**96-channel pipetting head with storage stand**

**Who needs it**
- Public health and water laboratories that run benchtop liquid handlers and buy by tender.
- They swap heads between jobs and repair them on site.

**What it does**
- Draws and dispenses up to 250 µL a channel by air displacement, in disposable tips, on all 96 channels at once.
- Fills or empties in 1 s.
- Delivers within 2% at full volume on every channel.
- Sheds all tips on command; allow 500 N for a full set.
- After a power cut, finds zero without drawing in liquid or shedding tips.

**What it must fit**
- Plates to ANSI/SLAS 4-2004: 8 x 12 at 9 mm.
- Tips: socket tapering 3° a side from 4.1 mm, rim 6.5 mm.
- Host dovetail, entering from the rear: 45° flanks, made for a slot 48 mm wide at its mouth and 58 mm at its base, with a recess 3 mm wide and 5 mm deep each side, 26 mm from the head's rear face. The host's lock clamps the head.
- If that lock is opened, the head stays on until freed by hand.
- Host gripper: faces 87 mm apart, 19.5 mm high, at the lower rear.
- Host connector: 26 contacts of 1 A, mating as the head slides home. Supply: 48 V servo phases, 1.6 A rated, 4.8 A peak; 5 V for sensors.

**Limits**
- Head: at most 4 kg, and 210 mm from its top to its liquid ends.
- Head on stand: within 140 x 210 x 280 mm. The liquid ends touch nothing.

**Use and service**
- Indoors, all working day; the head is wiped with alcohol.
- One worn seal can be changed with hand tools, without opening the drive.

**Business**
- 300 a year.
- A premium product: accuracy and repair come before price, but tooling must pay at this volume.

# The design

**What the 96 channels ask of one drive**

The liquid weighs only 24 g. The loads are friction and tips. I allow 50 to 150 N of drag for 96 greased seals, about 1.6 N each at worst. Shedding tips adds 500 N, and return springs about 35 N, so the drive must push about 690 N for less than a second. Pipetting needs 150 N all day.

**Piston size follows from the tip**

The tip's socket leaves a nose of 3.7 mm below the sealing cone. A 2.5 mm piston in a 2.7 mm bore leaves a 0.5 mm wall there. It displaces 4.91 µL a mm, so 250 µL takes 50.9 mm. The upper stop is at 56 mm, or 275 µL, which leaves room for an air gap and braking.

A 3.5 mm piston would cut the stroke to 26 mm. With the same clearance its bore would be 3.7 mm, which leaves no wall at the nose. It would have to stop higher up, over a stepped bore and more dead air.

**Seals that stand still**

A seal on each piston would need a fine bore 68.5 mm long in every barrel. I keep the seal still, at the barrel's upper end, so only the piston needs a ground surface. The O-ring is 2.4 x 0.7 FKM, stretched 4% on the piston. The barrel wedges it into a 45° cone in the O-ring plate. The triangular gland has legs of 1 mm, and the largest circle that fits is 0.59 mm, so the 0.7 mm cord is squeezed 16%. It can't shuttle when the piston reverses.

Each barrel screws in from below by its own M4.5 x 0.5 thread and stops on a shoulder. A 4.5 mm socket reaches 4 to 5 mm of hexagon below the stripper. The barrel comes out through the stripper's 5.7 mm hole, and the ring follows down the piston.

Barrels are turned from PPSU tube with a milled hexagon. There are 28,800 a year, enough to consider moulding, but the core would be 25 times as long as it is thick and hard to hold straight.

**Pistons without end play**

The 28,800 pistons a year are 316 stainless, headed from wire and ground. A diameter error of 0.01 mm changes the volume by 0.8%, so grinding is worth its cost. The heads sit in pockets of a keeper under the piston plate. A 1 mm polyurethane foam pad, squeezed 0.3 mm, presses each head down: 0.5 MPa x 12.6 mm² = 6.3 N, four times a seal's drag. The piston can still shift sideways to find its ring.

**One screw in the middle of the array**

A screw ahead of the array, 58 mm from its centre, would put 690 x 0.058 = 40 N m of tilt into the guides. Two screws would have to be kept in step. One screw at the centre avoids both, and there is just room. Below the nut it runs in a closed stainless sheath of 7 mm between the four middle barrels, with 0.26 mm to each. The sheath keeps grease off pistons and seals. The price is a wall of about 0.4 mm in the O-ring plate between the sheath's way and each neighbouring barrel seat.

Two 9 mm miniature guides, 74 mm apart on the front plate, keep the piston plate square.

**Motor beside the array, not above it**

A motor in line with the screw would add its 65 mm to a head that is 189.5 mm tall, past the 210 mm limit. It hangs instead in front of the array, shaft up, and drives through a 3 mm pitch toothed belt, 20 to 30 teeth.

- Thrust: 0.125 N m x 1.5 x 2π / 0.002 m x 0.85 = 500 N rated. The 0.38 N m peak gives 1,520 N.
- Speed: 5,000 rpm / 1.5 x 2 mm = 111 mm/s. A full stroke takes 0.46 s plus ramps.
- Stripping: 690 N needs 0.17 N m, above the rated torque but under half the peak.
- Bearing: 6.1 kN static, four times the peak thrust.
- Ball screw: 2.4 kN static, 1.6 times the peak thrust.

The screw's pulley is a bell round the bearing's housing, so the nut can rise to just under the bearing. There is no brake: the plunger weighs about 7 N and seal drag is at least 50 N.

**Shedding tips with the same stroke**

Below zero volume the keeper meets four push rods after 0.5 mm and drives the stripper plate down. The plate's underside has steps of 0.5 mm, so tips break loose in three groups of 32. At 10.5 mm of plunger travel the last group has reached the barrels' mouths. The pistons are then still 0.5 mm inside.

An optical switch is covered from zero volume down. Its state tells the head which way zero lies. From above zero it homes downward, which dispenses whatever is in the tips.

**Holding on to the host**

Two stainless rails hang on the host's 45° dovetail, with lead-ins at both ends. A 2.6 mm spring-loaded pin each side reaches 2.5 mm into the dovetail slot and holds the head if the lock opens. A parked pin would hold nothing, and with both parked the head could fall, so the pins can't park. Pulled its full 3.5 mm, a pin still has its latch pin 0.5 mm inside the sleeve's slot. It can't turn, and a released knob springs back. The pull rises from about 3 to 6 N.

The pins' tips are bevelled to the rear, like a door latch, so that the host's dovetail pushes them aside while both hands carry the head. The bevel lies at 35° to the pin's axis and runs 3.3 mm back, past the slot's wall, so that even a square dovetail meets it. It slides up to a friction of 0.3, and the tips are greased. A reach of 4 mm would need a bevel of 24°, which jams from about 0.2.

Each sleeve is turned back from its floor by less than half a turn, at most 0.4 mm, until the bevel looks to the rear. At least 1.1 mm of the pin's straight front then stands behind the recess's wall. The pin also fits the wrong way round, and then it holds nothing, so every head is tugged forward on an unlocked dovetail before it ships.

To free the head, both knobs are pulled and the head is drawn forward a few millimetres. The pins then ride on the dovetail, and the knobs can be let go.

**A frame for 300 a year**

Frame plates are milled 6061, anodised, with dowels where position matters. Covers are laser-cut 5052, bent where needed and powder coated; only the small one in the dovetail slot is anodised. The hood over the encoder is printed PA12, with no tool. The stand is bent 5052 sheet lined with felt. It holds the barrel mouths 59.5 mm above the bench and closes with a hook-and-loop strap.

Motor, encoder, belt, screw, bearing, guides, switch and connectors are bought.

**Cables that never move**

Motor, encoder and switch leads rise in two rebates in the front plate's outer face and pass under an arch in the top plate to a small board. The board carries the 26-way host connector, whose screws lead the mating force into the top plate. Each motor phase uses five 1 A contacts for its 4.8 A peak.

**Order of assembly and service**

1. Barrel guide and O-ring plate go on the front plate, then stripper, springs and push rods.
2. Pistons, pad, keeper and piston plate go in as one unit, then screw and guides. Two setting pins hold the piston plate over the O-ring plate while the carriers are tightened.
3. The drive bridge comes down with the top plate, only snug. With the frame closed and the plunger up, the screw centres it; then it is tightened.
4. Dovetail rails, board and switch follow, then O-rings and barrels from below, and the covers last.

Belt, board and motor are reached by the top sheets and front cover.

**Check against the brief**

- 96 channels at 9 mm, 250 µL: met, 275 µL at the stop.
- Fill or empty in 1 s: met by calculation for the plunger, 0.46 s plus ramps. How far the liquid lags behind it is to be tested.
- Within 2%: to be tested. One encoder count is 0.0016 µL, so grinding, seals and the temperature of the air cushion decide.
- Shed tips at 500 N: force met, 690 of 1,520 N. Release is to be tested, because the stripper catches only 0.4 mm of rim a side.
- Zero after a power cut: met from zero volume upwards. A cut while tips are being shed leaves the plunger low, and it then rises by up to 10.5 mm, so the tips must be clear of liquid. If the switch is covered at power-up, the host must lift the head clear of the plate before the plunger moves. The buyer has yet to confirm that it can.
- Plates, tips, dovetail and gripper: met by size. The barrels stand 8 x 12 at 9 mm, with a cone of 3° a side from 4.1 mm. The dovetail slot is 48 mm wide at its mouth and 58 mm at its base, with 45° flanks and the pins 26 mm from the rear face. The gripper's faces are 87 mm apart and 19.5 mm high.
- Connector and supply: 26 contacts, met. The 5 V sensors draw 0.12 A, within one contact's 1 A. At the 4.8 A peak each of a phase's five contacts carries 0.96 of its 1 A, and only if they share evenly: to be tested. If one carries more, the amplifier's peak must be limited; stripping needs only about 2.2 A.
- Stays on until freed by hand: met. The latch pins lie 4 mm inside the sleeves' ends and the pull is 3.5 mm, so no pin can turn and park. How easily the dovetail pushes the pins aside is to be tested.
- Head at most 4 kg: estimated at 3.7 kg with its stand, to be weighed.
- At most 210 mm tall: met, 189.5 mm.
- Stored size: met, 120 x 182 x 252 mm within 140 x 210 x 280 mm. The liquid ends hang free.
- All-day use: thrust met, 150 of 500 N. Seal life is to be tested, and the life of ball screw and bearing worked out from their dynamic ratings.
- Alcohol wiping: to be tested on the PPSU barrels. The covers are not sealed, so wipe, don't spray.
- One seal changed by hand: met, with a 4.5 mm socket and a small torque driver.
- Price: not costed. No piece needs a mould; the pistons need a heading tool, spread over 28,800 a year.

Another point stays open on the host: the head's centre of mass lies ahead of its rails' middle, and it has no gib of its own. It relies on the host's lock to take up the play. The tilting moment must be worked out from the weighed head, and the buyer asked whether the lock's force holds it.

design.py (build123d, millimetres) builds the pieces and their assembly, and ends with product, the parts list, where each made piece names the folder of its shop programs. Its other words: bodies: what moves as one, the first standing still; joins: how the copies of a body hold; joints: a tree, each at 0 in the pose drawn; stops: copies that meet at the end of a range; couples: gears, screws, belts and cables; followers: pushed along until they touch; springs: their two ends; cables: drawn only; order: each copy with the way it comes from, and how far; show: about six seconds of the product at work; part_of: the larger machine; yearly: how many are made in a year; spec: the ratings, loads, sizes and flows of such a product; drives: what moves each axis; tools: tool points with their payload; unit: two parts of one bought reducer or screw. Part 1 of 3:

FILE: design.py
"""96-channel air-displacement pipetting head, 250 uL a channel, strapped into its storage stand."""

import math

from build123d import *


# The lead screw stands on x = y = 0 and the rear face looks to -y. Heights (_H) count from the head's lower edge.
SIDES = (1, -1)


def pair(x, y):
    """A place and its mirror image across the head's middle."""
    return [(x, y), (-x, y)]


def four(x, y):
    return pair(x, y) + pair(x, -y)


# Fasteners; every screw, set screw, locknut and sleeve in metal goes in with medium thread locker
PITCHES = {2.5: 0.45, 3: 0.5, 4: 0.7}
CLEARANCE = {2.5: 2.9, 3: 3.4, 4: 4.5}
COUNTERSINK = {2.5: 5.6, 3: 6.7, 4: 9}  # ISO 10642 heads
CAP_HEAD = {2.5: 4.5, 3: 5.5, 4: 7}
KEY = {2.5: 2, 3: 2.5, 4: 3}
COUNTERBORE_D, COUNTERBORE_DEPTH = 6.2, 3.3
TAP_DEPTH, SHORT_TAP_DEPTH, SHEET_TAP_DEPTH, MID_TAP_DEPTH, RUN_OUT = 8.5, 5.5, 6, 7.5, 1
DOWEL_D, DOWEL_L, DOWEL_DEPTH = 3, 8, 4.5
DOWEL_TIGHT, DOWEL_FREE = 2.98, 3.02  # reamed: a dowel is pressed into one piece and slides into the other
DOWEL_SLOT = 0.6  # only one dowel of a joint has a round hole; the others may wander this far in slots
WASHER_BORE, WASHER_D, WASHER_T = 3.2, 7, 0.5  # ISO 7089
FINE_PITCH = 0.75
LEAD_IN, THREAD_LEAD, RELIEF_W = 0.3, 0.5, 1
BUSH_GRIP = 0.05  # a polymer bush is pressed in flush
PLAY, BALL_PLAY = 0.1, 0.03  # across a pilot or shaft; a side between the parts of a ball guide

# Outline of the head
WIDTH, HEIGHT = 103, 178
DEPTH = 172
BASE = 70  # the lower edge over the bench
SHEET, THIN_SHEET, BEND_R, SEAM = 1.5, 1, 1.5, 0.3
REAR = -69
FRONT = REAR + DEPTH
INNER = WIDTH / 2 - SHEET
INNER_FRONT = FRONT - SHEET
FRAME_FRONT = INNER_FRONT - SHEET  # the side covers' flanges lie before it

# Channels: 8 x 12 at the pitch of an ANSI/SLAS 4-2004 microplate
PITCH, COLUMNS, ROWS = 9, 8, 12
CHANNELS = [((i - (COLUMNS - 1) / 2) * PITCH, (j - (ROWS - 1) / 2) * PITCH) for j in range(ROWS) for i in range(COLUMNS)]
END_ROW = (ROWS - 1) / 2 * PITCH
STROKE, OVERTRAVEL, LOST_MOTION = 56, 11, 0.5  # from zero volume to the two hard stops; 4.91 uL a mm: 275 uL
VOLUME, EJECT = 250, 10.5  # the rated uL, and how far the plunger goes down to shed the tips

# Rear plate
REAR_T, REAR_LIP, REAR_CHAMFER, REAR_CORNER_R = 6, 1.5, 0.5, 1
SLOT_W, SLOT_H = 58, 168.5
NOTCH_R, SLOT_CORNER_R, SLOT_RELIEF = 1.5, 0.5, 0.2  # the notches' inside corners; the upper notch stands back from the slot, so that a square dovetail passes
DECK_W, GRIPPER_H = 87, 19.5  # the host's gripper fingers lie beside the decks
DECK_REAR = REAR + REAR_T
DECK_SCREW_X, GUIDE_SCREW_H, SEAL_SCREW_H = 39.4, 20.5, 45.5
TOP_SCREW_X, TOP_SCREW_H = 41.5, 172
DECK_DOWEL_X, TOP_DOWEL_X = 31.5, 35
DECK_SCREWS = pair(DECK_SCREW_X, GUIDE_SCREW_H) + pair(DECK_SCREW_X, SEAL_SCREW_H)
DECK_DOWELS = pair(DECK_DOWEL_X, GUIDE_SCREW_H) + pair(DECK_DOWEL_X, SEAL_SCREW_H)
REAR_SCREWS = DECK_SCREWS + pair(TOP_SCREW_X, TOP_SCREW_H)
REAR_DOWELS = pair(DECK_DOWEL_X, SEAL_SCREW_H) + [(TOP_DOWEL_X, TOP_SCREW_H)]  # two locate the plate; the third holds up the top plate's free end
REAR_POCKET_W, REAR_POCKET_H, REAR_POCKET_DEPTH, REAR_POCKET_R = 86, (62, 158), 3.5, 8
CATCH_X, CATCH_H, CATCH_DEPTH = 47.5, 23.5, 4  # the pocket that holds a side cover's tang
LABEL_T = 0.2
SUPPORT_LABEL, SUPPORT_LABEL_H, SUPPORT_LABEL_R = (51, 26), 142, 2.5
RATING_LABEL, RATING_LABEL_H, RATING_LABEL_R = (54, 101.5), 68, 0.5

# Barrel: the nose leads a 250 uL tip onto the sealing cone. The tip has a socket of the same taper and a rim of 6.5, which stops at the hexagon
MOUTH_H, BARREL_D, BARREL_BORE = -10.5, 5.2, 2.7
NOSE_D, NOSE_L, NOSE_EDGE, BAND_D, BAND_FROM = 3.7, 2.3, 0.15, 4.1, 2.8
BAND_TAPER = 3  # degrees a side
HEX_AF, HEX_FROM, HEX_TO = 4.5, 5, 10.5  # with full corners, for a 4.5 mm socket; 4 or more of it stand clear of the stripper
THREAD_D, BARREL_PITCH, BARREL_THREAD_L, SPIGOT_D, SPIGOT_L = 4.5, 0.5, 6.5, 3.8, 2  # M4.5 x 0.5
PISTON_D, PISTON_END_H = 2.5, MOUTH_H + OVERTRAVEL  # at zero volume; even on the lower stop no piston leaves its barrel
BARREL_TOP_H = math.ceil(PISTON_END_H + STROKE + PISTON_D / 2)  # on the upper stop the O-ring is still on the piston's shank
BARREL_L = BARREL_TOP_H - MOUTH_H
BAND_TOP_D = BAND_D + 2 * (HEX_FROM - BAND_FROM) * math.tan(math.radians(BAND_TAPER))
# The barrel's end wedges its greased O-ring into a 45 degree cone of the O-ring plate. This triangular gland squeezes it 16% between barrel, cone and piston,
# so that even the thinnest cord can't shift when the piston turns back
GLAND_L, RING_BORE, RING_CORD = 1, 2.4, 0.7
RING_H = BARREL_TOP_H + GLAND_L * (1 - math.sqrt(0.5))

# O-ring plate and barrel guide
FRONT_T = 8
DECK_FRONT = FRAME_FRONT - FRONT_T
SEAL_T, SEAL_TOP_H = 15, BARREL_TOP_H + 1.5
SEAL_H = SEAL_TOP_H - SEAL_T  # the barrels' shoulders stop on this face
SEAL_FOOT_H, SEAL_FOOT_Y, SEAL_STEP_H, SEAL_STEP_Y = 41, 54, 51, 82.5  # its ends reach down to their screws, and pass under the guide rails
SEAT_D, SEAT_TAP_DEPTH, SEAT_PILOT_D, SEAT_PILOT_DEPTH, SEAT_EDGE = THREAD_D - BARREL_PITCH, 12.5, 4.6, 5.5, 0.1
GLAND_TIP = BARREL_TOP_H - SEAL_H + GLAND_L + PISTON_D / 2  # where the cone would end
PISTON_WAY = 2.8
FORK_W, FORK_FROM, FORK_R = 54, 57, 6
GUIDE_H, GUIDE_T, GUIDE_BAR_T, GUIDE_BAR_L, GUIDE_HOLE = 10, 6, 15, 6, 5.4

# Pistons, keeper and piston plate
KEEPER_H, KEEPER_T = SEAL_TOP_H + OVERTRAVEL, 3.5
PLATE_H, PLATE_T, PLATE_FLOOR = KEEPER_H + KEEPER_T, 12.8, 6.5
PLATE_TOP_H, STEM_H = PLATE_H + PLATE_T, PLATE_H + PLATE_FLOOR  # the carriers lie in notches, level with the floor
PLATE_W, PLATE_L, PLATE_R = 88, 110, 4
PLATE_RIB, PLATE_SIDE_RIM, PLATE_END_RIM, PLATE_BOSS_D, PLATE_POCKET_R = 8, 7, 3, 28, 4.2
PLATE_NOTCH_X, PLATE_NOTCH_Y = 25, 18.5
# A foam pad, squeezed 30%, holds each head on its pocket's floor with 6 N, four times a seal's drag: no piston has end play, and each can still shift to find its O-ring
PAD_W, PAD_L, PAD_T, PAD_R, PAD_SQUEEZE, PAD_BOSS_D = 70, 106, 1, 2.2, 0.3, 6
PISTON_HEAD_D, PISTON_HEAD_T = 4, 1.2
PISTON_L = PLATE_H - PAD_T + PAD_SQUEEZE - PISTON_END_H
FULL_STROKE = round(VOLUME / (math.pi * PISTON_D ** 2 / 4), 1)  # the 5 mm above it are for the air cushion, an air gap and braking
KEEPER_WAY, HEAD_POCKET_D, HEAD_POCKET_DEPTH = 2.7, 4.3, PISTON_HEAD_T - PAD_SQUEEZE
KEEPER_RIB_SCREWS = pair(3 * PITCH, 0) + [(0, 3 * PITCH), (0, -3 * PITCH)]
KEEPER_FLOOR_SCREWS = four(2 * PITCH, 5 * PITCH)
KEEPER_SCREWS = KEEPER_RIB_SCREWS + KEEPER_FLOOR_SCREWS
KEEPER_DOWELS, KEEPER_DOWEL_OUT, KEEPER_DOWEL_DEPTH = pair(40, 0), 3, 5.5
SETTING_HOLES = pair(40.5, -2 * PITCH)  # two loose pins hold the piston plate over the O-ring plate while the carriers are tightened

# Ball screw 6 x 2 with an SFK0602 nut, and its ZKLN0619 bearing
SCREW_D, LEAD, JOURNAL_D, SHOULDER_D, SHOULDER_L, SOCKET_AF = 6, 2, 6, 9.5, 1.5, 3
NUT_D, NUT_BODY_L, NUT_FLANGE_D, NUT_FLANGE_AF, NUT_FLANGE_T, NUT_PCD, NUT_POCKET_DEPTH = 12, 11.5, 24, 16, 3.5, 18, 12
NUT_SEAT_D = NUT_D + 0.01  # H7: the nut's pilot
NUT_SCREWS = four(NUT_PCD / 2 * math.cos(math.radians(30)), NUT_PCD / 2 * math.sin(math.radians(30)))
BEARING_D, BEARING_W, INNER_RING_D = 19, 12, 12
BRIDGE_H, BEARING_H, TOP_H = 139, 148.5, 162
CAP_D, CAP_T, CAP_BORE, CAP_PCD, CAP_RELIEF = 33, 2, 16, 25.5, 6.5  # the heads of the nut's screws rise into its reliefs
CAP_GAP = 0.4  # the cap bears on the outer ring only, even if that is 0.25 narrow; its screws get 0.25 N m, and end well under the pulley's skirt
CAP_SCREWS = four(CAP_PCD / 2 * math.cos(math.radians(65)), CAP_PCD / 2 * math.sin(math.radians(65)))
SCREW_FOOT_H, SCREW_TOP_H = PLATE_TOP_H - NUT_BODY_L - OVERTRAVEL - 0.5, 165.2  # its top clears the dovetail cover even with the narrowest bearing
LOCKNUT_AF, LOCKNUT_T = 10, 3

# Under the nut the screw runs in a sheath with a closed end, which keeps its grease and wear off pistons and seals.
# The sheath hangs from the piston plate, passes between the four middle barrels and never leaves the O-ring plate
SHEATH_D, SHEATH_WALL, SHEATH_L, SHEATH_FLANGE_D, SHEATH_END_R = 7, 0.25, 75, 10, 1.5
SHEATH_SEAT_D, SHEATH_WAY, SHEATH_OPENING = 7.05, 7.3, 8  # in barrel guide and stripper its opening runs into the middle barrels' holes

# Belt drive, HTD 3M, 20 to 30 teeth. The screw's pulley is a bell round the bearing's housing, so that the nut can rise to just under the bearing
BELT_PITCH, BELT_LINE, BELT_W, BELT_T, BELT_H = 3, 0.38, 6, 1.2, 155.5
MOTOR_TEETH, SCREW_TEETH = 20, 30
GROOVE_R, GROOVE_DEPTH, GROOVE_FLANK, TOOTH_TIP_R = 0.9, 1.3, 14, 0.25
MOTOR_PULLEY_D = MOTOR_TEETH * BELT_PITCH / math.pi - 2 * BELT_LINE
SCREW_PULLEY_D = SCREW_TEETH * BELT_PITCH / math.pi - 2 * BELT_LINE
HOUSING_D, HOUSING_LIP, BELL_GAP = 22.6, 1.2, 0.3
PULLEY_H, PULLEY_W, PULLEY_BORE, PULLEY_HUB_L, PULLEY_RECESS_D = BEARING_H + BEARING_W, 7, JOURNAL_D + 0.02, 1.7, 12.2
BELL_BORE, BELL_HUB_D, BELL_ROOF, BELL_ROOF_D, BELL_ROOF_T = HOUSING_D + 2 * BELL_GAP, CAP_BORE - 2 * BELL_GAP, HOUSING_LIP + BELL_GAP, 25.2, 1.3
HUB_D, HUB_L, FLANGE_D, FLANGE_T, TEETH_W = 14, 7.5, 21.5, 0.7, 6.8
MOTOR_PULLEY_H = BELT_H - (TEETH_W - BELT_W) / 2 - FLANGE_T - HUB_L
SHAFT_FLAT, SET_SCREW_L = 0.5, 4

# Motor with a NEMA 17 face, and its encoder
MOTOR_Y = 77.9  # for a belt of 231
MOTOR_W, MOTOR_L, MOTOR_CORNER, MOTOR_BOLTS, PILOT_D, PILOT_L, SHAFT_D, SHAFT_L = 42.3, 65, 4, 31, 22, 2, 5, 21
ROTOR_D, ROTOR_L, AIR_GAP, REAR_SHAFT_L, MOTOR_TAP_DEPTH = 19, 36, 0.5, 12, 4.5
ENCODER_W, ENCODER_REACH, ENCODER_L, ENCODER_WALL, ENCODER_EARS = 30, 26, 18, 2, (42, 12, 2.5)
ENCODER_SCREW_X, PHASING = 18, 10  # the shaft's flat keys the disc to the magnets; the housing turns this many degrees each way in its slots
ENCODER_SCREWS, DISC_D, DISC_T, DISC_HUB_D, DISC_HUB_L, DISC_GRIP = pair(ENCODER_SCREW_X, 0), 24, 0.6, 10, 8, 0.02
ENCODER_PLUG, ENCODER_PLUG_Y = (14, 5, 10), 22
OUTLET, OUTLET_D, OUTLET_L = (-17, -15), 6.5, 3
MOTOR_FOOT_H = BRIDGE_H - MOTOR_L
MOTOR_SCREWS = [(x, MOTOR_Y + y) for x, y in four(MOTOR_BOLTS / 2, MOTOR_BOLTS / 2)]
MOTOR_TORQUE, MOTOR_PEAK, MOTOR_RPM, EFFICIENCY = 0.125, 0.38, 5000, 0.85
THRUST_PER_TORQUE = SCREW_TEETH / MOTOR_TEETH * 2000 * math.pi / LEAD * EFFICIENCY

# Cable ways: two rebates in the front plate's outer face, shut by the motor's sides and the front cover
MOTOR_CABLE_D, FEEDBACK_CABLE_D, SENSOR_CABLE_D = 4, 3, 2
CABLE_WAY_W, CABLE_WAY_DEPTH, CABLE_WAY_H, CABLE_WAY_R, CABLE_ARCH, CABLE_ARCH_FROM = 56, 5, 58.5, 4.2, 10.5, 86
CABLE_X, SENSOR_CABLE_X, CABLE_Y = 25.8, 23.1, FRAME_FRONT - CABLE_WAY_DEPTH / 2

# Drive bridge; its levels count from the motor's face
BRIDGE_T, BRIDGE_SOFFIT, MOTOR_SEAT_FROM = TOP_H - BRIDGE_H, BEARING_H + CAP_GAP - BRIDGE_H, 56  # the piston plate rises behind the motor's seat
BRIDGE_HEAD, BRIDGE_W, BRIDGE_END, BRIDGE_R = (54, 38), 44, FRAME_FRONT - 0.5, 5
BELL_WAY_D, BELT_FLOOR = 35, PULLEY_H + BELL_ROOF - PULLEY_W - BELL_GAP - BRIDGE_H  # the belt's way tapers with the belt, and leaves a wall at the front screws
MOTOR_BAY_W, MOTOR_BAY_FROM, MOTOR_FLOOR, BAY_R = 39, 57.8, 4, 4.2
TENSION = (-1.5, 0.5)  # the motor's travel in its slots
BRIDGE_SCREWS, BRIDGE_FRONT_SCREWS, BRIDGE_FRONT_SUNK = four(22.5, 12), pair(18.2, 51), 0.5  # no dowels: the lead screw centres the bridge
STOPS, STOP, STOP_FOOT = pair(22, 0), (8, PLATE_RIB), PLATE_TOP_H + STROKE - BRIDGE_H  # they meet the piston plate's rib on both sides of the screw

# Front plate, MGN9H guides and carriers
FRONT_W, MOTOR_WINDOW_W, MOTOR_WINDOW_H, WINDOW_R = 97, 45, 25, 4.5  # unscrewed, the motor drops out of the bridge and leaves by the window
RAIL_X, RAIL_W, RAIL_T, RAIL_L, RAIL_PITCH, RAIL_MID_H = 37, 9, 6.5, 110, 20, 106.5
RAIL_GROOVE_W, RAIL_GROOVE_DEPTH, RAIL_GROOVE_H, RAIL_GROOVE_R = 9.05, 1, 49.2, 2.2
RAIL_COUNTERBORE = 8, 4.4
RAIL_HOLES = [k * RAIL_PITCH for k in range(-2, 3)]
RAIL_SCREWS = [p for z in RAIL_HOLES for p in pair(RAIL_X, RAIL_MID_H + z)]
RAIL_Y = DECK_FRONT + RAIL_GROOVE_DEPTH
RACEWAYS, RACEWAY_R = pair(RAIL_W / 2, 2 - RAIL_T), 0.8
CARRIAGE_W, CARRIAGE_L, CARRIAGE_TOP, CARRIAGE_GAP, CARRIAGE_TAP_DEPTH = 20, 39.9, 10, 2, 3
CARRIAGE_HOLES = four(7.5, 8)
CARRIER_Y = RAIL_Y - CARRIAGE_TOP
CARRIER_W, STEM_T, STEM_FROM, UPRIGHT_T, UPRIGHT_L = 23, 9, 23, 5.5, 26
CARRIER_LIP = 1.5  # it lies against the carriage's reference edge and squares the carrier
CARRIAGE_H = STEM_H + STEM_T / 2
STEM_SCREWS_Y = (29, 49)
STEM_SCREWS = [p for y in STEM_SCREWS_Y for p in pair(RAIL_X, y)]
POST_Y = DECK_FRONT + FRONT_T / 2
POST_SCREWS, POST_DOWELS, POST_COUNTERBORE = pair(38.5, POST_Y), pair(32, POST_Y), 5

# Home switch under the O-ring plate, and its flag under the right carrier. The flag's end meets the beam at zero volume and covers it from there down,
# so that the head always knows which way home lies, and homes without aspirating or shedding its tips
HOME_X, HOME_Y, HOME_T, HOME_BODY, HOME_EARS, HOME_SLOT, HOME_HOLES, HOME_HOLE_D = 34.5, 72, 6, (12, 13.4), (6, 26), (9, 6), 20, 3.2
HOME_H, HOME_ACCESS_D = SEAL_FOOT_H - HOME_T / 2, 6.5  # its screws go in and out through the barrel guide
FLAG_X, FLAG_W, FLAG_FOOT, FLAG_L, FLAG_WAY = 29.5, 7, 16, STEM_H - HOME_H, 8
HOME_SCREWS = [(HOME_X, HOME_Y + s * HOME_HOLES / 2) for s in SIDES]
FLAG_HOLES_Y = (-6.5, -12.5)
FLAG_SCREWS = [(FLAG_X, HOME_Y + y) for y in FLAG_HOLES_Y]
CARRIER_FLAG_HOLES = [(x - RAIL_X, y - CARRIER_Y) for x, y in FLAG_SCREWS]

# Top plate and dovetail. The rails lie over the array; the host's lock clamps the head on them, and takes up their play and the motor's overhang.
TOP_T, TOP_CORNER_R = HEIGHT - TOP_H, 2
SLOT_END, SLOT_R, BAY_W = 18, 3, 36.6
DOVETAIL_LIP, DOVETAIL_OUT, DOVETAIL_T, DOVETAIL_LAND, DOVETAIL_H, DOVETAIL_L, DOVETAIL_Y, DOVETAIL_R = 24, 38.5, 8, 3, 171, 52, -11, 3
DOVETAIL_ENTRY, DOVETAIL_ENTRY_ANGLE = 4.5, 25  # lip and flank fall back 2 at each end, and lift a head that is offered low
DOVETAIL_SCREW_X, DOVETAIL_SCREW_Y, DOVETAIL_PLAY = 33, 12.5, 0.1
DOVETAIL_SCREWS = [(x, DOVETAIL_Y + y) for x, y in four(DOVETAIL_SCREW_X, DOVETAIL_SCREW_Y)]
DOVETAIL_DOWELS = pair(DOVETAIL_SCREW_X + 1, DOVETAIL_Y)
HATCH, HATCH_R, HATCH_H, HATCH_SCREWS, PULLEY_WAY_D = (36, 33), 3, 165.8, four(14.5, 13), 31  # the belt lifts over the pulley
BOARD_POCKET_W, BOARD_POCKET_Y, BOARD_POCKET_FLOOR, BOARD_POCKET_R = 82, (21, 91), 3, 4.2
DRIVE_WINDOW_FROM, DRIVE_WINDOW_END = 55.5, 97.5  # for cables, belt and the motor's screws
LEAD_POCKET_W, LEAD_POCKET_Y, LEAD_POCKET_FLOOR, LEAD_POCKET_R = 21, (26, 36), 1.8, 2.2  # under the connector's leads
TOP_SHEET_SCREWS, TOP_NOTCH_W, TOP_NOTCH_END = pair(45.5, 41) + pair(45.5, 88), 34, 36

# Interface board and its connectors
BOARD_H, BOARD_T, BOSS_D = 167, 1.6, 6
BOARD_W, BOARD_REAR, BOARD_EDGE = 72, 23.5, 68
BOARD_R, BOARD_HOLE, BOARD_SCREWS = 1, 2.7, pair(26, 49)
BOARD_TOP_H = BOARD_H + BOARD_T
SENSOR_SOCKET_X = 11
PEG_D, PEGS = 3, [(x - CABLE_X, BOARD_EDGE + y) for x, y in pair(2.35, -4.6)]  # for the pegs of a Micro-Fit 43650 header
MOTOR_SOCKET, FEEDBACK_SOCKET, SENSOR_SOCKET = (15.7, 9.9, 5.6), (17.9, 7.6, 4.8), (7.9, 7.6, 4.8)
SOCKET_WALL, SOCKET_BACK, MOTOR_PLUG_OUT, PLUG_OUT = 0.7, 2, 7, 2
# Host connector: Mini D Ribbon, 26 contacts at 1.27, with a pocket for the host's guide on each side
CONNECTOR, CONNECTOR_Y, CONNECTOR_NOSE, CONNECTOR_MOUTH, TONGUE = (36, 10, 8), 25, (26, 3), (19, 5, 5), (16.5, 1)
CONNECTOR_GUIDE, CONNECTOR_GUIDE_X, CONNECTOR_LEAD = (2.8, 6, 2), 14.7, 0.7
CONNECTOR_FLANGE, CONNECTOR_EAR_T = 3, 2  # two screws through its ears and the board lead the mating force into the top plate
CONNECTOR_SCREWS = pair(15.6, CONNECTOR_Y + 5.7)
BOARD_HOLES = BOARD_SCREWS + CONNECTOR_SCREWS

# Stripper; its top and its three steps count from the head's lower edge
STRIP_TRAVEL = 11
STRIPPER_TOP, STRIPPER_W, STRIPPER_WAIST, STRIPPER_L, STRIPPER_R, STRIPPER_LUG_Y = 7.5, 84.4, 72.4, 115, 3, 34
STRIPPER_FOOT, STRIPPER_STEP, STRIPPER_STEPS_L = -0.5, 0.5, (8 * PITCH, 4 * PITCH)  # tips break loose in three groups; the last is pushed to the barrels' mouths
STRIPPER_HOLE = 5.7  # a barrel comes out through it
LUG_X = 34.8  # the four lugs rise to the barrel guide, which stops the plate
PIN_X, PIN_HOLE, PIN_D, PIN_HEAD_D, PIN_HEAD_T, PIN_THREAD_L, PIN_SOCKET, PIN_RELIEF_D = 38, 4.2, 3.9, 5.2, 0.8, 6, 2, 2.3
PINS = four(PIN_X, END_ROW)
PIN_CONE, PIN_FOOT_H = (PIN_HEAD_D - PIN_D) / 2, -9.8
PIN_L = GUIDE_H - PIN_FOOT_H
PIN_POCKET_D, PIN_POCKET_H = 5.6, PIN_FOOT_H + PIN_HEAD_T + (PIN_HEAD_D - PIN_HOLE) / 2 + STRIP_TRAVEL  # the plate passes over the pins' heads
RODS, ROD_D, ROD_WAY, BUSH_BORE, BUSH_D = four(38.5, 38.5), 3.9, 4.3, 4, 5.5
ROD_L, ROD_HEAD_D, ROD_HEAD_T = KEEPER_H - LOST_MOTION - GUIDE_H, 6, 2
SPRING_POCKET_D, SPRING_FOOT_H, SPRING_TOP_H = 6.5, 47, GUIDE_H + ROD_L - ROD_HEAD_T  # a rod's thread catches before its head meets the spring
ROD_SPRING = dict(wire=0.6, outer=6, active_coils=12, free_length=25, fitted_length=SPRING_TOP_H - SPRING_FOOT_H)

# Side tabs
TAB_Y, TAB_L, TAB_IN, TAB_OUT, TAB_H, TAB_TOE_T = -9.5, 17, 36.5, 50, -5, 6
TAB_CHAMFER = 2.5  # leads a tab into the stand's notch
TAB_SCREW_X, TAB_SCREW_Y, TAB_COUNTERBORE = 40, 3, (5, 8)
TAB_SCREWS = [(x, TAB_Y + y) for x, y in four(TAB_SCREW_X, TAB_SCREW_Y)]

# Retainer pins; places along them count from the head's middle
RETAINER_Y, RETAINER_H, PULL = -43, 172, 3.5
TIP_X, TIP_D, TIP_WAY = 26.5, 2.6, 2.8
TIP_LAND, TIP_BEVEL = 0.3, 35  # degrees to the pin's axis; the bevel ends behind the slot's wall, so that a square dovetail pushes the pin aside
KNOB_X, KNOB_D, KNOB_T, KNOB_AF, KNOB_CHAMFER, NECK_X, NECK_D = 57, 10.4, 3, 8.5, 0.5, 53.5, 5.7
COLLAR_X, COLLAR_D, COLLAR_T, STEM_D, STEM_END_X = 34, 5.3, 1.5, 2.9, 58
KNOB_BORE, KNOB_BORE_L, KNOB_PIN_X = 3, 5, 55.3
SLEEVE_X, SLEEVE_D, SLEEVE_PILOT_D, SLEEVE_THREAD_L, SLEEVE_TAP_DEPTH = 33, 8, 7, 11, 12.5  # M8 x 0.75
SLEEVE_BORES, SPRING_SEAT_X = (5.5, 4.7, 3.1), 47.5
LATCH_X, LATCH_D, LATCH_L, LATCH_SLOT_W, LATCH_SLOT_X = 49, 1, 5, 1.5, 48.2  # even at full pull the latch pin stays in its slot, so that no knob can be parked
PIN_SPRING = dict(wire=0.5, outer=4.5, active_coils=8, free_length=14.5, fitted_length=SPRING_SEAT_X - COLLAR_X - COLLAR_T)

# Covers and encoder hood
SIDE_SCREWS_Y, SIDE_SCREW_H, FRONT_SCREWS = (-59, 13, 92.5), 170.5, pair(43, 158)
CUTOUT_FROM, CUTOUT_R, RETAINER_NOTCH_W = -9, 43, 13
FLANGE_X, COVER_HOLE = 37.5, 3.8  # where a side cover's flange ends; its holes take up the bend's scatter
# Over the gripper's cut-out each side cover is bent inward; this flange ends in a tang, which hooks its lower rear corner into the rear plate
GRIP_H, GRIP_X, GRIP_Y, TANG_L, TANG_LEAD = GRIPPER_H + 0.5, DECK_W / 2 + 0.5, (DECK_REAR + SEAM, -12), 3.8, 1
GRIP_RELIEF_H = GRIP_H + BEND_R + 1.5 * SHEET
HOOD_W, HOOD_L, HOOD_H, HOOD_RISE, HOOD_WALL = 42, 48, 54, 9, 1.5
HOOD_SCREWS = pair(26, HOOD_H)
HOOD_EAR_X, HOOD_EAR_L, HOOD_EAR_R = 30.5, 10, 2.5

# Stand; its heights (_Z) count from the bench
STAND_R, LINER_T = 2, 1
STAND_L = 182
STAND_FOOT_X, STAND_KNEE_Z, STAND_SLANT, STAND_EAR_X, STAND_FLARE_Z, STAND_FLARE, STAND_TOP_Z = 52.75, 37.5, 16, 53.75, 94, 10, 104
LEDGE_Z = BASE - LINER_T - SHEET / 2
STAND_LINE = [(STAND_FOOT_X, SHEET / 2), (STAND_FOOT_X, STAND_KNEE_Z),
              (STAND_FOOT_X - (LEDGE_Z - STAND_KNEE_Z) * math.tan(math.radians(STAND_SLANT)), LEDGE_Z), (STAND_EAR_X, LEDGE_Z),
              (STAND_EAR_X, STAND_FLARE_Z), (STAND_EAR_X + (STAND_TOP_Z - STAND_FLARE_Z) * math.tan(math.radians(STAND_FLARE)), STAND_TOP_Z)]
LINER_Z = 33
STAND_NOTCH_L, STAND_NOTCH_Z = TAB_L + 1, 60  # catches a side tab
STAND_RAIL_W, STAND_RAIL_L, STAND_RAIL_R, STAND_RAIL_FOOT, STAND_RAIL_SCREW_Y, STAND_HOLE_Z = 5, 48, 2, 1, 8, 77.5
STAND_BOSS_D, LINER_HOLE = 7, 7.6  # screws and rivets clamp the bare sheet
STAND_RAIL_X, STAND_RAIL_Y = STAND_EAR_X - SHEET / 2 - LINER_T, REAR + STAND_RAIL_L / 2
STAND_SCREWS_Y = [STAND_RAIL_Y + s * STAND_RAIL_SCREW_Y for s in SIDES]
STRAP_W, STRAP_T, STRAP_Y, STRAP_R, STRAP_FOOT_Z, STRAP_SIDE_X = 25, 1.5, 13.5, 4, 70.5, 54
STRAP_TOP_Z = BASE + DOVETAIL_H + DOVETAIL_T + STRAP_T / 2
STRAP_UNDER_END, STRAP_RAMP, STRAP_OVER_END = 8, (24, 10), 38
RIVET_D, RIVET_HOLE = 3, 3.2
RIVET_HEAD = [(0, 1.8), (3, 1.4), (4.6, 0.7), (5.2, 0), (RIVET_D, 0)]
RIVET_GRIP = SHEET + STRAP_T + WASHER_T
STAND_OUT_X = STAND_EAR_X + SHEET / 2

UP, DOWN = (Align.CENTER, Align.CENTER, Align.MIN), (Align.CENTER, Align.CENTER, Align.MAX)


def on(origin, normal):
    return Location(Plane(origin=origin, z_dir=normal))


def top(spots, z):
    """Places on a face that looks up; under, back and ahead are the same for the other faces."""
    return [Location((x, y, z)) for x, y in spots]


def under(spots, z):
    return [on((x, y, z), (0, 0, -1)) for x, y in spots]


def back(spots, y, lift=0):
    return [on((x, y, z + lift), (0, -1, 0)) for x, z in spots]


def ahead(spots, y, lift=0):
    return [on((x, y, z + lift), (0, 1, 0)) for x, z in spots]


def hole(d, depth):
    Cylinder(d / 2, depth, align=DOWN, mode=Mode.SUBTRACT)


def tapped(d, depth):
    """A blind thread with its run-out."""
    hole(d, depth)
    hole(d - PITCHES[d], depth + RUN_OUT)


def mouth(d):
    """The lead-in chamfer of a bore."""
    Cone(d / 2, d / 2 + LEAD_IN, LEAD_IN, align=DOWN, mode=Mode.SUBTRACT)


def counterbored(depth, sunk=COUNTERBORE_DEPTH):
    hole(CLEARANCE[3], depth)
    hole(COUNTERBORE_D, sunk)


def countersunk(d, depth):
    hole(CLEARANCE[d], depth)
    Cone(CLEARANCE[d] / 2, COUNTERSINK[d] / 2, (COUNTERSINK[d] - CLEARANCE[d]) / 2, align=DOWN, mode=Mode.SUBTRACT)


def dowel_holes(places, depth=DOWEL_DEPTH):
    """A round hole at the first place, and slots along x at the others."""
    with Locations(places[0]):
        hole(DOWEL_FREE, depth)
        mouth(DOWEL_FREE)
    for place in places[1:]:
        for lead, deep, taper in ((0, depth, 0), (LEAD_IN, LEAD_IN, 45)):
            with BuildSketch(Plane(place.position, (1, 0, 0), -Plane(place).z_dir)) as slot:
                SlotCenterToCenter(DOWEL_SLOT, DOWEL_FREE + 2 * lead)
            extrude(slot.sketch, deep, taper=taper, mode=Mode.SUBTRACT)


def span(x0, x1, y0, y1, r=0, mode=Mode.ADD):
    """A rectangle of a sketch, by its edges."""
    with Locations(((x0 + x1) / 2, (y0 + y1) / 2)):
        if r:
            RectangleRounded(abs(x1 - x0), abs(y1 - y0), r, mode=mode)
        else:
            Rectangle(abs(x1 - x0), abs(y1 - y0), mode=mode)


def section(*points):
    """Half the section of a round piece, as (diameter, z)."""
    with BuildSketch(Plane.XZ) as half:
        with BuildLine():
            Polyline([(d / 2, z) for d, z in points], close=True)
        make_face()
    return half.sketch


def beside(line, gap):
    """The line that runs gap to the left of a line of corners."""
    ways = [(Vector(*b) - Vector(*a)).normalized() for a, b in zip(line, line[1:])]
    lefts = [Vector(-w.Y, w.X) for w in ways]
    shifts = [(a + b) / (1 + a.dot(b)) for a, b in zip(lefts[:1] + lefts, lefts + lefts[-1:])]
    return [(x + gap * s.X, y + gap * s.Y) for (x, y), s in zip(line, shifts)]


def turns(line):
    """The angle by which a line turns left at each corner."""
    headings = [math.degrees(math.atan2(b[1] - a[1], b[0] - a[0])) for a, b in zip(line, line[1:])]
    return [(b - a + 180) % 360 - 180 for a, b in zip(headings, headings[1:])]


def bent(plane, line, radii, t):
    """The section of a bent sheet from its middle line and the inside radius of each bend."""
    with BuildSketch(plane) as strip:
        with BuildLine():
            faces = [beside(line, side * t / 2) for side in SIDES]
            for side, face in zip(SIDES, faces):
                FilletPolyline(*face, radius=[r + t * (side * turn < 0) for r, turn in zip(radii, turns(line))])
            Line(faces[0][0], faces[1][0])
            Line(faces[0][-1], faces[1][-1])
        make_face()
    return strip.sketch


def flipped(line):
    return [(-x, z) for x, z in line]


# ---------------------------------------------------------------- frame

def make_rear_plate():
    with BuildPart() as plate:
        with BuildSketch(Plane.XZ) as outline:
            span(-WIDTH / 2, WIDTH / 2, GRIPPER_H, HEIGHT)
            span(-DECK_W / 2, DECK_W / 2, 0, GRIPPER_H)
            fillet([v for v in outline.vertices() if abs(v.X) < INNER and v.Y > 0], NOTCH_R)
            span(-SLOT_W / 2 - SLOT_RELIEF, SLOT_W / 2 + SLOT_RELIEF, SLOT_H - SLOT_RELIEF, HEIGHT + 1, SLOT_CORNER_R, Mode.SUBTRACT)
            fillet([v for v in outline.vertices() if abs(v.X) > INNER and v.Y > HEIGHT - 1], REAR_CORNER_R)
        extrude(amount=-REAR_T)
        chamfer(plate.faces().sort_by(Axis.Y)[0].edges(), REAR_CHAMFER)
        # Rebates for the cover
        with BuildSketch(Plane.XZ.offset(-REAR_T)):
            for s in SIDES:
                span(s * INNER, s * WIDTH, 0, HEIGHT)
        extrude(amount=REAR_T - REAR_LIP, mode=Mode.SUBTRACT)
        with BuildSketch(Plane.XZ.offset(-REAR_T)):
            span(-REAR_POCKET_W / 2, REAR_POCKET_W / 2, *REAR_POCKET_H, REAR_POCKET_R)
        extrude(amount=REAR_POCKET_DEPTH, mode=Mode.SUBTRACT)
        # Catches for the covers' tangs
        with BuildSketch(Plane.XZ.offset(-REAR_T)):
            for s in SIDES:
                span(s * DECK_W / 2, s * CATCH_X, GRIPPER_H / 2, CATCH_H, NOTCH_R)
        extrude(amount=CATCH_DEPTH, mode=Mode.SUBTRACT)
        with Locations(back(REAR_SCREWS, 0)):
            counterbored(REAR_T)
        dowel_holes(ahead(REAR_DOWELS, REAR_T))
    return plate.part


def make_front_plate():
    with BuildPart() as plate:
        with BuildSketch(Plane.XZ) as outline:
            span(-FRONT_W / 2, FRONT_W / 2, GUIDE_H, TOP_H)
            fillet(outline.vertices().group_by(Axis.Y)[0], WINDOW_R)
            span(-MOTOR_WINDOW_W / 2, MOTOR_WINDOW_W / 2, MOTOR_WINDOW_H, HEIGHT, WINDOW_R, Mode.SUBTRACT)
        extrude(amount=-FRONT_T)
        # Seats of the guide rails
        with BuildSketch(Plane.XZ):
            for s in SIDES:
                span(s * RAIL_X - RAIL_GROOVE_W / 2, s * RAIL_X + RAIL_GROOVE_W / 2, RAIL_GROOVE_H, HEIGHT, RAIL_GROOVE_R)
        extrude(amount=-RAIL_GROOVE_DEPTH, mode=Mode.SUBTRACT)
        # Cable ways
        with BuildSketch(Plane.XZ.offset(-FRONT_T)):
            span(-CABLE_WAY_W / 2, CABLE_WAY_W / 2, CABLE_WAY_H, HEIGHT, CABLE_WAY_R)
        extrude(amount=CABLE_WAY_DEPTH, mode=Mode.SUBTRACT)
        with Locations(ahead(DECK_SCREWS, FRONT_T)):
            counterbored(FRONT_T)
        with Locations(ahead(RAIL_SCREWS, FRONT_T)):
            hole(CLEARANCE[4], FRONT_T)
            hole(*RAIL_COUNTERBORE)
        with Locations(ahead(FRONT_SCREWS + HOOD_SCREWS, FRONT_T)):
            hole(3, FRONT_T)
        for h in (GUIDE_SCREW_H, SEAL_SCREW_H):
            dowel_holes(back(pair(DECK_DOWEL_X, h), 0))
        with Locations(top([(x, FRONT_T / 2) for x, _ in POST_SCREWS], TOP_H)):
            tapped(3, TAP_DEPTH)
        with Locations(top([(x, FRONT_T / 2) for x, _ in POST_DOWELS], TOP_H)):
            hole(DOWEL_TIGHT, DOWEL_DEPTH)
    return plate.part


def deck_ends(z, through=0, rear_dowels=True):
    """The threads and dowel holes by which a deck hangs between rear and front plate."""
    screws, dowels = pair(DECK_SCREW_X, z), pair(DECK_DOWEL_X, z)
    with Locations(back(screws, DECK_REAR) + ahead(screws, DECK_FRONT)):
        if through:
            hole(3, through)
        else:
            tapped(3, TAP_DEPTH)
    with Locations(back(dowels, DECK_REAR) * rear_dowels + ahead(dowels, DECK_FRONT)):
        hole(DOWEL_TIGHT, DOWEL_DEPTH)


def make_o_ring_plate():
    foot = SEAL_FOOT_H - SEAL_H
    with BuildPart() as plate:
        with BuildSketch(Plane.XY.offset(foot)):
            span(-DECK_W / 2, DECK_W / 2, DECK_REAR, DECK_FRONT)
            span(-FORK_W / 2, FORK_W / 2, FORK_FROM, FRONT, FORK_R, Mode.SUBTRACT)
            with Locations((FORK_W / 2, HOME_Y)):
                SlotOverall(2 * HOME_X - FORK_W, FLAG_WAY, mode=Mode.SUBTRACT)
        extrude(amount=SEAL_T - foot)
        # The face for the barrels' shoulders, and the step under the guide rails
        with BuildSketch(Plane.YZ):
            span(-SEAL_FOOT_Y, SEAL_FOOT_Y, foot, 0)
            span(SEAL_STEP_Y, DECK_FRONT, SEAL_STEP_H - SEAL_H, SEAL_T)
        extrude(amount=DECK_W / 2, both=True, mode=Mode.SUBTRACT)
        # A barrel's pilot and thread, the O-ring's cone, and the piston's way
        seat = section((0, 0), (SEAT_PILOT_D + 2 * SEAT_EDGE, 0), (SEAT_PILOT_D, SEAT_EDGE), (SEAT_PILOT_D, SEAT_PILOT_DEPTH), (THREAD_D, SEAT_PILOT_DEPTH), (THREAD_D, SEAT_TAP_DEPTH),
                       (SEAT_D, SEAT_TAP_DEPTH), (SEAT_D, GLAND_TIP - SEAT_D / 2), (PISTON_WAY, GLAND_TIP - PISTON_WAY / 2), (PISTON_WAY, SEAL_T), (0, SEAL_T))
        bore = revolve(seat, Axis.Z, mode=Mode.PRIVATE)
        with Locations(CHANNELS):
            add(bore, mode=Mode.SUBTRACT)
        with Locations((0, 0, SEAL_T)):
            hole(SHEATH_WAY, SEAL_T)
            mouth(SHEATH_WAY)
        with Locations(top(RODS, SEAL_T)):
            hole(SPRING_POCKET_D, SEAL_TOP_H - SPRING_FOOT_H)
            hole(ROD_WAY, SEAL_T)
            mouth(SPRING_POCKET_D)
        with Locations(under(SETTING_HOLES, 0)):
            hole(DOWEL_FREE, SEAL_T)
        with Locations(under(HOME_SCREWS, foot)):
            tapped(3, MID_TAP_DEPTH)
        deck_ends(SEAL_SCREW_H - SEAL_H)
    return plate.part


def make_barrel_guide():
    with BuildPart() as guide:
        with BuildSketch(Plane.YZ):
            span(DECK_REAR, DECK_FRONT, 0, GUIDE_BAR_T)
            span(DECK_REAR + GUIDE_BAR_L, DECK_FRONT - GUIDE_BAR_L, GUIDE_T, GUIDE_BAR_T, mode=Mode.SUBTRACT)
        extrude(amount=DECK_W / 2, both=True)
        for spots, d in ((CHANNELS, GUIDE_HOLE), ([(0, 0)], SHEATH_OPENING), (RODS, BUSH_D), (PINS, 3), (TAB_SCREWS, 2.5), (HOME_SCREWS, HOME_ACCESS_D)):
            with Locations(under(spots, 0)):
                hole(d, GUIDE_T)
        with Locations(under(CHANNELS, 0)):
            mouth(GUIDE_HOLE)
        with Locations(top(RODS, GUIDE_T)):
            mouth(BUSH_D)
        deck_ends(GUIDE_SCREW_H - GUIDE_H, GUIDE_BAR_L, rear_dowels=False)
    return guide.part


def make_top_plate():
    floor, deck = SLOT_H - TOP_H, TOP_T - THIN_SHEET
    with BuildPart() as plate:
        with BuildSketch() as outline:
            span(-INNER, INNER, DECK_REAR, FRAME_FRONT)
            fillet(outline.vertices().group_by(Axis.Y)[-1], TOP_CORNER_R)
        extrude(amount=TOP_T)
        # Step for the top sheet
        with BuildSketch(Plane.XY.offset(deck)):
            span(-WIDTH, WIDTH, SLOT_END, FRONT)
        extrude(amount=TOP_T, mode=Mode.SUBTRACT)
        # Slot for the host's dovetail, and the connector's bay at its end
        with BuildSketch(Plane.XY.offset(floor)):
            span(-SLOT_W / 2, SLOT_W / 2, REAR, SLOT_END, SLOT_R)
            span(-BAY_W / 2, BAY_W / 2, 0, CONNECTOR_Y)
        extrude(amount=TOP_T, mode=Mode.SUBTRACT)
        with BuildSketch(Plane.XY.offset(DOVETAIL_H - TOP_H)):
            with Locations((0, DOVETAIL_Y)):
                RectangleRounded(2 * (DOVETAIL_OUT + DOVETAIL_PLAY), DOVETAIL_L + 2 * DOVETAIL_PLAY, DOVETAIL_R)
        extrude(amount=TOP_T, mode=Mode.SUBTRACT)
        with BuildSketch(Plane.XY.offset(HATCH_H - TOP_H)):
            RectangleRounded(HATCH[0] + 2 * SEAM, HATCH[1] + 2 * SEAM, HATCH_R)
        extrude(amount=TOP_T, mode=Mode.SUBTRACT)
        # Pocket and bosses for the board; windows for cables, belt and the motor's screws
        with BuildSketch(Plane.XY.offset(BOARD_POCKET_FLOOR)):
            span(-BOARD_POCKET_W / 2, BOARD_POCKET_W / 2, *BOARD_POCKET_Y, BOARD_POCKET_R)
        extrude(amount=TOP_T, mode=Mode.SUBTRACT)
        with BuildSketch(Plane.XY.offset(LEAD_POCKET_FLOOR)):
            span(-LEAD_POCKET_W / 2, LEAD_POCKET_W / 2, *LEAD_POCKET_Y, LEAD_POCKET_R)
        extrude(amount=TOP_T, mode=Mode.SUBTRACT)
        with Locations(top(BOARD_HOLES, 0)):
            Cylinder(BOSS_D / 2, BOARD_H - TOP_H, align=UP)
        with BuildSketch():
            span(-BOARD_POCKET_W / 2, BOARD_POCKET_W / 2, DRIVE_WINDOW_FROM, BOARD_POCKET_Y[1], BOARD_POCKET_R)
            span(-MOTOR_BAY_W / 2, MOTOR_BAY_W / 2, MOTOR_Y, DRIVE_WINDOW_END, BOARD_POCKET_R)
            Circle(PULLEY_WAY_D / 2)
        extrude(amount=TOP_T, mode=Mode.SUBTRACT)
        # The arch under which the cables come up from the front plate
        with BuildSketch():
            span(-CABLE_WAY_W / 2, CABLE_WAY_W / 2, CABLE_ARCH_FROM, FRONT + CABLE_WAY_R, CABLE_WAY_R)
        extrude(amount=CABLE_ARCH, mode=Mode.SUBTRACT)
        for spots, d in ((HATCH_SCREWS, 3), (BOARD_HOLES, 2.5), (DOVETAIL_SCREWS, 4), (DOVETAIL_DOWELS, DOWEL_TIGHT)):
            with Locations(under(spots, 0)):
                hole(d, TOP_T)
        dowel_holes(under(POST_DOWELS, 0))
        with Locations(top(BRIDGE_SCREWS, floor)):
            counterbored(floor)
        with Locations(top(BRIDGE_FRONT_SCREWS, BOARD_POCKET_FLOOR)):
            counterbored(BOARD_POCKET_FLOOR, BRIDGE_FRONT_SUNK)
        with Locations(top(POST_SCREWS, deck)):
            counterbored(deck, POST_COUNTERBORE)
        with Locations(top(TOP_SHEET_SCREWS, deck)):
            tapped(3, SHEET_TAP_DEPTH)
        with Locations(back(pair(TOP_SCREW_X, TOP_SCREW_H - TOP_H), DECK_REAR)):
            tapped(3, TAP_DEPTH)
        with Locations(back([(TOP_DOWEL_X, TOP_SCREW_H - TOP_H)], DECK_REAR)):
            hole(DOWEL_TIGHT, DOWEL_DEPTH)
        with Locations([on((s * INNER, y, SIDE_SCREW_H - TOP_H), (s, 0, 0)) for s in SIDES for y in SIDE_SCREWS_Y]):
            tapped(3, SHORT_TAP_DEPTH)
        with Locations([on((s * INNER, RETAINER_Y, RETAINER_H - TOP_H), (s, 0, 0)) for s in SIDES]):
            hole(SLEEVE_D, SLEEVE_TAP_DEPTH)
            hole(SLEEVE_D - FINE_PITCH, INNER - SLEEVE_X)
            hole(TIP_WAY, INNER - TIP_X)
    return plate.part

def make_dovetail_rail():
    flank = DOVETAIL_T - DOVETAIL_LAND
    with BuildPart() as rail:
        with BuildSketch() as outline:
            span(DOVETAIL_LIP, DOVETAIL_OUT, -DOVETAIL_L / 2, DOVETAIL_L / 2)
            fillet(outline.vertices().group_by(Axis.X)[-1], DOVETAIL_R)
        extrude(amount=DOVETAIL_T)
        # The 45 degree flank that hangs on the host's dovetail
        with BuildSketch(Plane.XZ):
            Polygon((DOVETAIL_LIP, 0), (DOVETAIL_LIP + flank, 0), (DOVETAIL_LIP, flank), align=None)
        extrude(amount=DOVETAIL_L, both=True, mode=Mode.SUBTRACT)
        # Lead-ins: the same section, turned outward
        for s in SIDES:
            with BuildSketch(Location((DOVETAIL_LIP, s * (DOVETAIL_L / 2 - DOVETAIL_ENTRY), 0), (0, 0, -s * DOVETAIL_ENTRY_ANGLE)) * Location(Plane.XZ)):
                Polygon((-flank, 0), (flank, 0), (0, flank), (0, DOVETAIL_T), (-flank, DOVETAIL_T), align=None)
            extrude(amount=2 * DOVETAIL_ENTRY, both=True, mode=Mode.SUBTRACT)
        with Locations(top([(DOVETAIL_SCREW_X, s * DOVETAIL_SCREW_Y) for s in SIDES], DOVETAIL_T)):
            countersunk(4, DOVETAIL_T)
        with Locations(under([(DOVETAIL_DOWELS[0][0], 0)], 0)):
            hole(DOWEL_FREE, DOWEL_DEPTH)
    return rail.part


def make_side_tab():
    with BuildPart() as tab:
        with BuildSketch(Plane.XZ):
            span(TAB_IN, DECK_W / 2, 0, GUIDE_H - TAB_H)
            span(TAB_IN, TAB_OUT, 0, TAB_TOE_T)
        extrude(amount=TAB_L / 2, both=True)
        chamfer(tab.edges().filter_by(Axis.X).group_by(Axis.Z)[0], TAB_CHAMFER)
        with Locations(under([(TAB_SCREW_X, s * TAB_SCREW_Y) for s in SIDES], 0)):
            hole(CLEARANCE[2.5], GUIDE_H - TAB_H)
            hole(*TAB_COUNTERBORE)
    return tab.part


# ---------------------------------------------------------------- channels

BARREL_SHOULDER, THREAD_END = SEAL_H - MOUTH_H, BARREL_L - SPIGOT_L
BARREL_NOSE = [(NOSE_D - 2 * NOSE_EDGE, 0), (NOSE_D, NOSE_EDGE), (NOSE_D, NOSE_L), (BAND_D, BAND_FROM), (BAND_TOP_D, HEX_FROM), (BARREL_D, HEX_FROM)]
BARREL_NECK = [(BARREL_D, BARREL_SHOULDER), (THREAD_D, BARREL_SHOULDER), (THREAD_D, THREAD_END - (THREAD_D - SPIGOT_D) / 2), (SPIGOT_D, THREAD_END), (SPIGOT_D, BARREL_L)]


def make_barrel():
    with BuildPart() as barrel:
        revolve(section((BARREL_BORE, 0), *BARREL_NOSE, *BARREL_NECK, (BARREL_BORE, BARREL_L)), Axis.Z)
        with BuildSketch(Plane.XY.offset(HEX_FROM)):
            Circle(BARREL_D)
            RegularPolygon(HEX_AF / 2, 6, major_radius=False, mode=Mode.SUBTRACT)
        extrude(amount=HEX_TO - HEX_FROM, mode=Mode.SUBTRACT)
    return barrel.part


def make_piston():
    with BuildPart() as piston:
        with BuildSketch(Plane.XZ) as half:
            span(0, PISTON_D / 2, PISTON_D / 2, PISTON_L)
            span(0, PISTON_HEAD_D / 2, PISTON_L - PISTON_HEAD_T, PISTON_L)
            with Locations((0, PISTON_D / 2)):
                Circle(PISTON_D / 2)
            split(bisect_by=Plane.YZ)
        revolve(axis=Axis.Z)
    return piston.part


def make_keeper():
    with BuildPart() as keeper:
        with BuildSketch():
            RectangleRounded(PLATE_W, PLATE_L, PLATE_R)
        extrude(amount=KEEPER_T)
        # The pad's recess; the rim and a boss at each screw meet the piston plate
        with BuildSketch(Plane.XY.offset(KEEPER_T)):
            RectangleRounded(PAD_W, PAD_L, PAD_R)
            with Locations(KEEPER_SCREWS):
                Circle(PAD_BOSS_D / 2, mode=Mode.SUBTRACT)
        extrude(amount=-PAD_T, mode=Mode.SUBTRACT)
        with Locations(top(CHANNELS, KEEPER_T - PAD_T)):
            hole(KEEPER_WAY, KEEPER_T)
            hole(HEAD_POCKET_D, HEAD_POCKET_DEPTH)
        Hole(SHEATH_WAY / 2)
        with Locations(under(KEEPER_SCREWS, 0)):
            countersunk(3, KEEPER_T)
        with Locations(under(SETTING_HOLES, 0)):
            hole(CLEARANCE[3], KEEPER_T)
        dowel_holes(top(KEEPER_DOWELS, KEEPER_T), KEEPER_T)
    return keeper.part


def make_piston_pad():
    with BuildPart() as pad:
        with BuildSketch():
            RectangleRounded(PAD_W - 2 * SEAM, PAD_L - 2 * SEAM, PAD_R)
            Circle(SHEATH_WAY / 2, mode=Mode.SUBTRACT)
            with Locations(KEEPER_SCREWS):
                Circle(PAD_BOSS_D / 2 + SEAM, mode=Mode.SUBTRACT)
        extrude(amount=PAD_T)
    return pad.part


def make_piston_plate():
    with BuildPart() as plate:
        with BuildSketch():
            RectangleRounded(PLATE_W, PLATE_L, PLATE_R)
        extrude(amount=PLATE_T)
        # Four pockets and the carriers' notches leave a rim, a cross of ribs and the nut's boss
        with BuildSketch(Plane.XY.offset(PLATE_FLOOR)) as pockets:
            Rectangle(PLATE_W - 2 * PLATE_SIDE_RIM, PLATE_L - 2 * PLATE_END_RIM)
            Rectangle(PLATE_RIB, PLATE_L, mode=Mode.SUBTRACT)
            Rectangle(PLATE_W, PLATE_RIB, mode=Mode.SUBTRACT)
            Circle(PLATE_BOSS_D / 2, mode=Mode.SUBTRACT)
            for s in SIDES:
                span(s * (PLATE_NOTCH_X - PLATE_END_RIM), s * PLATE_W, PLATE_NOTCH_Y - PLATE_END_RIM, PLATE_L, mode=Mode.SUBTRACT)
            fillet(pockets.vertices(), PLATE_POCKET_R)
            for s in SIDES:
                span(s * PLATE_NOTCH_X, s * PLATE_W, PLATE_NOTCH_Y, PLATE_L, PLATE_POCKET_R)
        extrude(amount=PLATE_T, mode=Mode.SUBTRACT)
        with Locations((0, 0, PLATE_T)):
            hole(NUT_SEAT_D, NUT_POCKET_DEPTH)
            hole(SHEATH_SEAT_D, PLATE_T)
            mouth(NUT_SEAT_D)
        with Locations(top(NUT_SCREWS, PLATE_T) + under(KEEPER_RIB_SCREWS, 0)):
            tapped(3, TAP_DEPTH)
        with Locations(top(STEM_SCREWS + KEEPER_FLOOR_SCREWS, PLATE_T)):
            hole(3, PLATE_T)
        with Locations(under(KEEPER_DOWELS, 0)):
            hole(DOWEL_TIGHT, KEEPER_DOWEL_DEPTH)
        with Locations(under(SETTING_HOLES, 0)):
            hole(DOWEL_FREE, PLATE_T)
    return plate.part


def make_carrier():
    """Its origin is the middle of the face that lies on the carriage."""
    with BuildPart() as carrier:
        with BuildSketch(Plane.YZ):
            span(-UPRIGHT_T, 0, -UPRIGHT_L / 2, UPRIGHT_L / 2)
            span(STEM_FROM - CARRIER_Y, 0, -STEM_T / 2, STEM_T / 2)
        extrude(amount=CARRIER_W / 2, both=True)
        with BuildSketch():
            span(CARRIAGE_W / 2, CARRIER_W / 2, 0, CARRIER_LIP)
        extrude(amount=UPRIGHT_L / 2, both=True)
        with Locations(back(CARRIAGE_HOLES, -UPRIGHT_T)):
            hole(CLEARANCE[3], UPRIGHT_T)
        with Locations(top([(0, y - CARRIER_Y) for y in STEM_SCREWS_Y], STEM_T / 2)):
            hole(CLEARANCE[3], STEM_T)
        with Locations(top(CARRIER_FLAG_HOLES, STEM_T / 2)):
            hole(3, STEM_T)
    return carrier.part


FLAG_LINE = [(-FLAG_FOOT, THIN_SHEET / 2), (0, THIN_SHEET / 2), (0, FLAG_L)]


def make_home_flag():
    with BuildPart() as flag:
        extrude(bent(Plane.YZ, FLAG_LINE, [THIN_SHEET], THIN_SHEET), FLAG_W / 2, both=True)
        with Locations(under([(0, y) for y in FLAG_HOLES_Y], 0)):
            hole(CLEARANCE[3], THIN_SHEET)
    return flag.part


# ---------------------------------------------------------------- drive

def belt_loop(plane, grown):
    """The loop round the tips of both pulleys' teeth, grown by so much all round."""
    lean = math.asin((SCREW_PULLEY_D - MOTOR_PULLEY_D) / 2 / MOTOR_Y)
    big, small = SCREW_PULLEY_D / 2 + grown, MOTOR_PULLEY_D / 2 + grown
    a, b = pair(big * math.cos(lean), big * math.sin(lean)), pair(small * math.cos(lean), MOTOR_Y + small * math.sin(lean))
    with BuildSketch(plane) as loop:
        with BuildLine():
            ThreePointArc(a[1], (0, -big), a[0])
            Line(a[0], b[0])
            ThreePointArc(b[0], (0, MOTOR_Y + small), b[1])
            Line(b[1], a[1])
        make_face()
    return loop.sketch


def make_drive_bridge():
    seat = PULLEY_H - BRIDGE_H
    with BuildPart() as bridge:
        with BuildSketch() as outline:
            Rectangle(*BRIDGE_HEAD)
            span(-BRIDGE_W / 2, BRIDGE_W / 2, 0, BRIDGE_END)
            fillet([v for v in outline.vertices() if v.Y < 0], BRIDGE_R)
            fillet([v for v in outline.vertices() if 0 < v.Y < BRIDGE_END - 1 and abs(v.X) < BRIDGE_W / 2 + 1], BAY_R)
        extrude(amount=BRIDGE_T)
        # The room over the piston plate, and the plunger's top stop
        with BuildSketch():
            span(-WIDTH, WIDTH, REAR, MOTOR_SEAT_FROM)
        extrude(amount=BRIDGE_SOFFIT, mode=Mode.SUBTRACT)
        with Locations(top(STOPS, STOP_FOOT)):
            Box(*STOP, BRIDGE_SOFFIT - STOP_FOOT, align=UP)
        # The belt's way round the bearing's housing, and the deeper bay over the motor
        extrude(belt_loop(Plane.XY.offset(BELT_FLOOR), (BELL_WAY_D - SCREW_PULLEY_D) / 2), BRIDGE_T, mode=Mode.SUBTRACT)
        with Locations((0, 0, BELT_FLOOR)):
            Cylinder(HOUSING_D / 2, seat + HOUSING_LIP - BELT_FLOOR, align=UP)
        with BuildSketch(Plane.XY.offset(MOTOR_FLOOR)):
            span(-MOTOR_BAY_W / 2, MOTOR_BAY_W / 2, MOTOR_BAY_FROM, FRONT + BAY_R, BAY_R)
        extrude(amount=BRIDGE_T, mode=Mode.SUBTRACT)
        # Slots in which the motor tensions the belt
        with BuildSketch():
            for spots, w in (([(0, MOTOR_Y)], PILOT_D + PLAY), (MOTOR_SCREWS, CLEARANCE[3])):
                with Locations([(x, y + sum(TENSION) / 2) for x, y in spots]):
                    SlotCenterToCenter(TENSION[1] - TENSION[0], w, rotation=90)
        extrude(amount=MOTOR_FLOOR, mode=Mode.SUBTRACT)
        with Locations(under([(0, 0)], BRIDGE_SOFFIT)):
            hole(BEARING_D, seat - BRIDGE_SOFFIT)
            hole(CAP_BORE, BRIDGE_T)
            mouth(BEARING_D)
        with Locations(under(CAP_SCREWS, BRIDGE_SOFFIT)):
            hole(2.5, BELT_FLOOR - BRIDGE_SOFFIT)
        with Locations(top(BRIDGE_SCREWS + BRIDGE_FRONT_SCREWS, BRIDGE_T)):
            tapped(3, TAP_DEPTH)
    return bridge.part
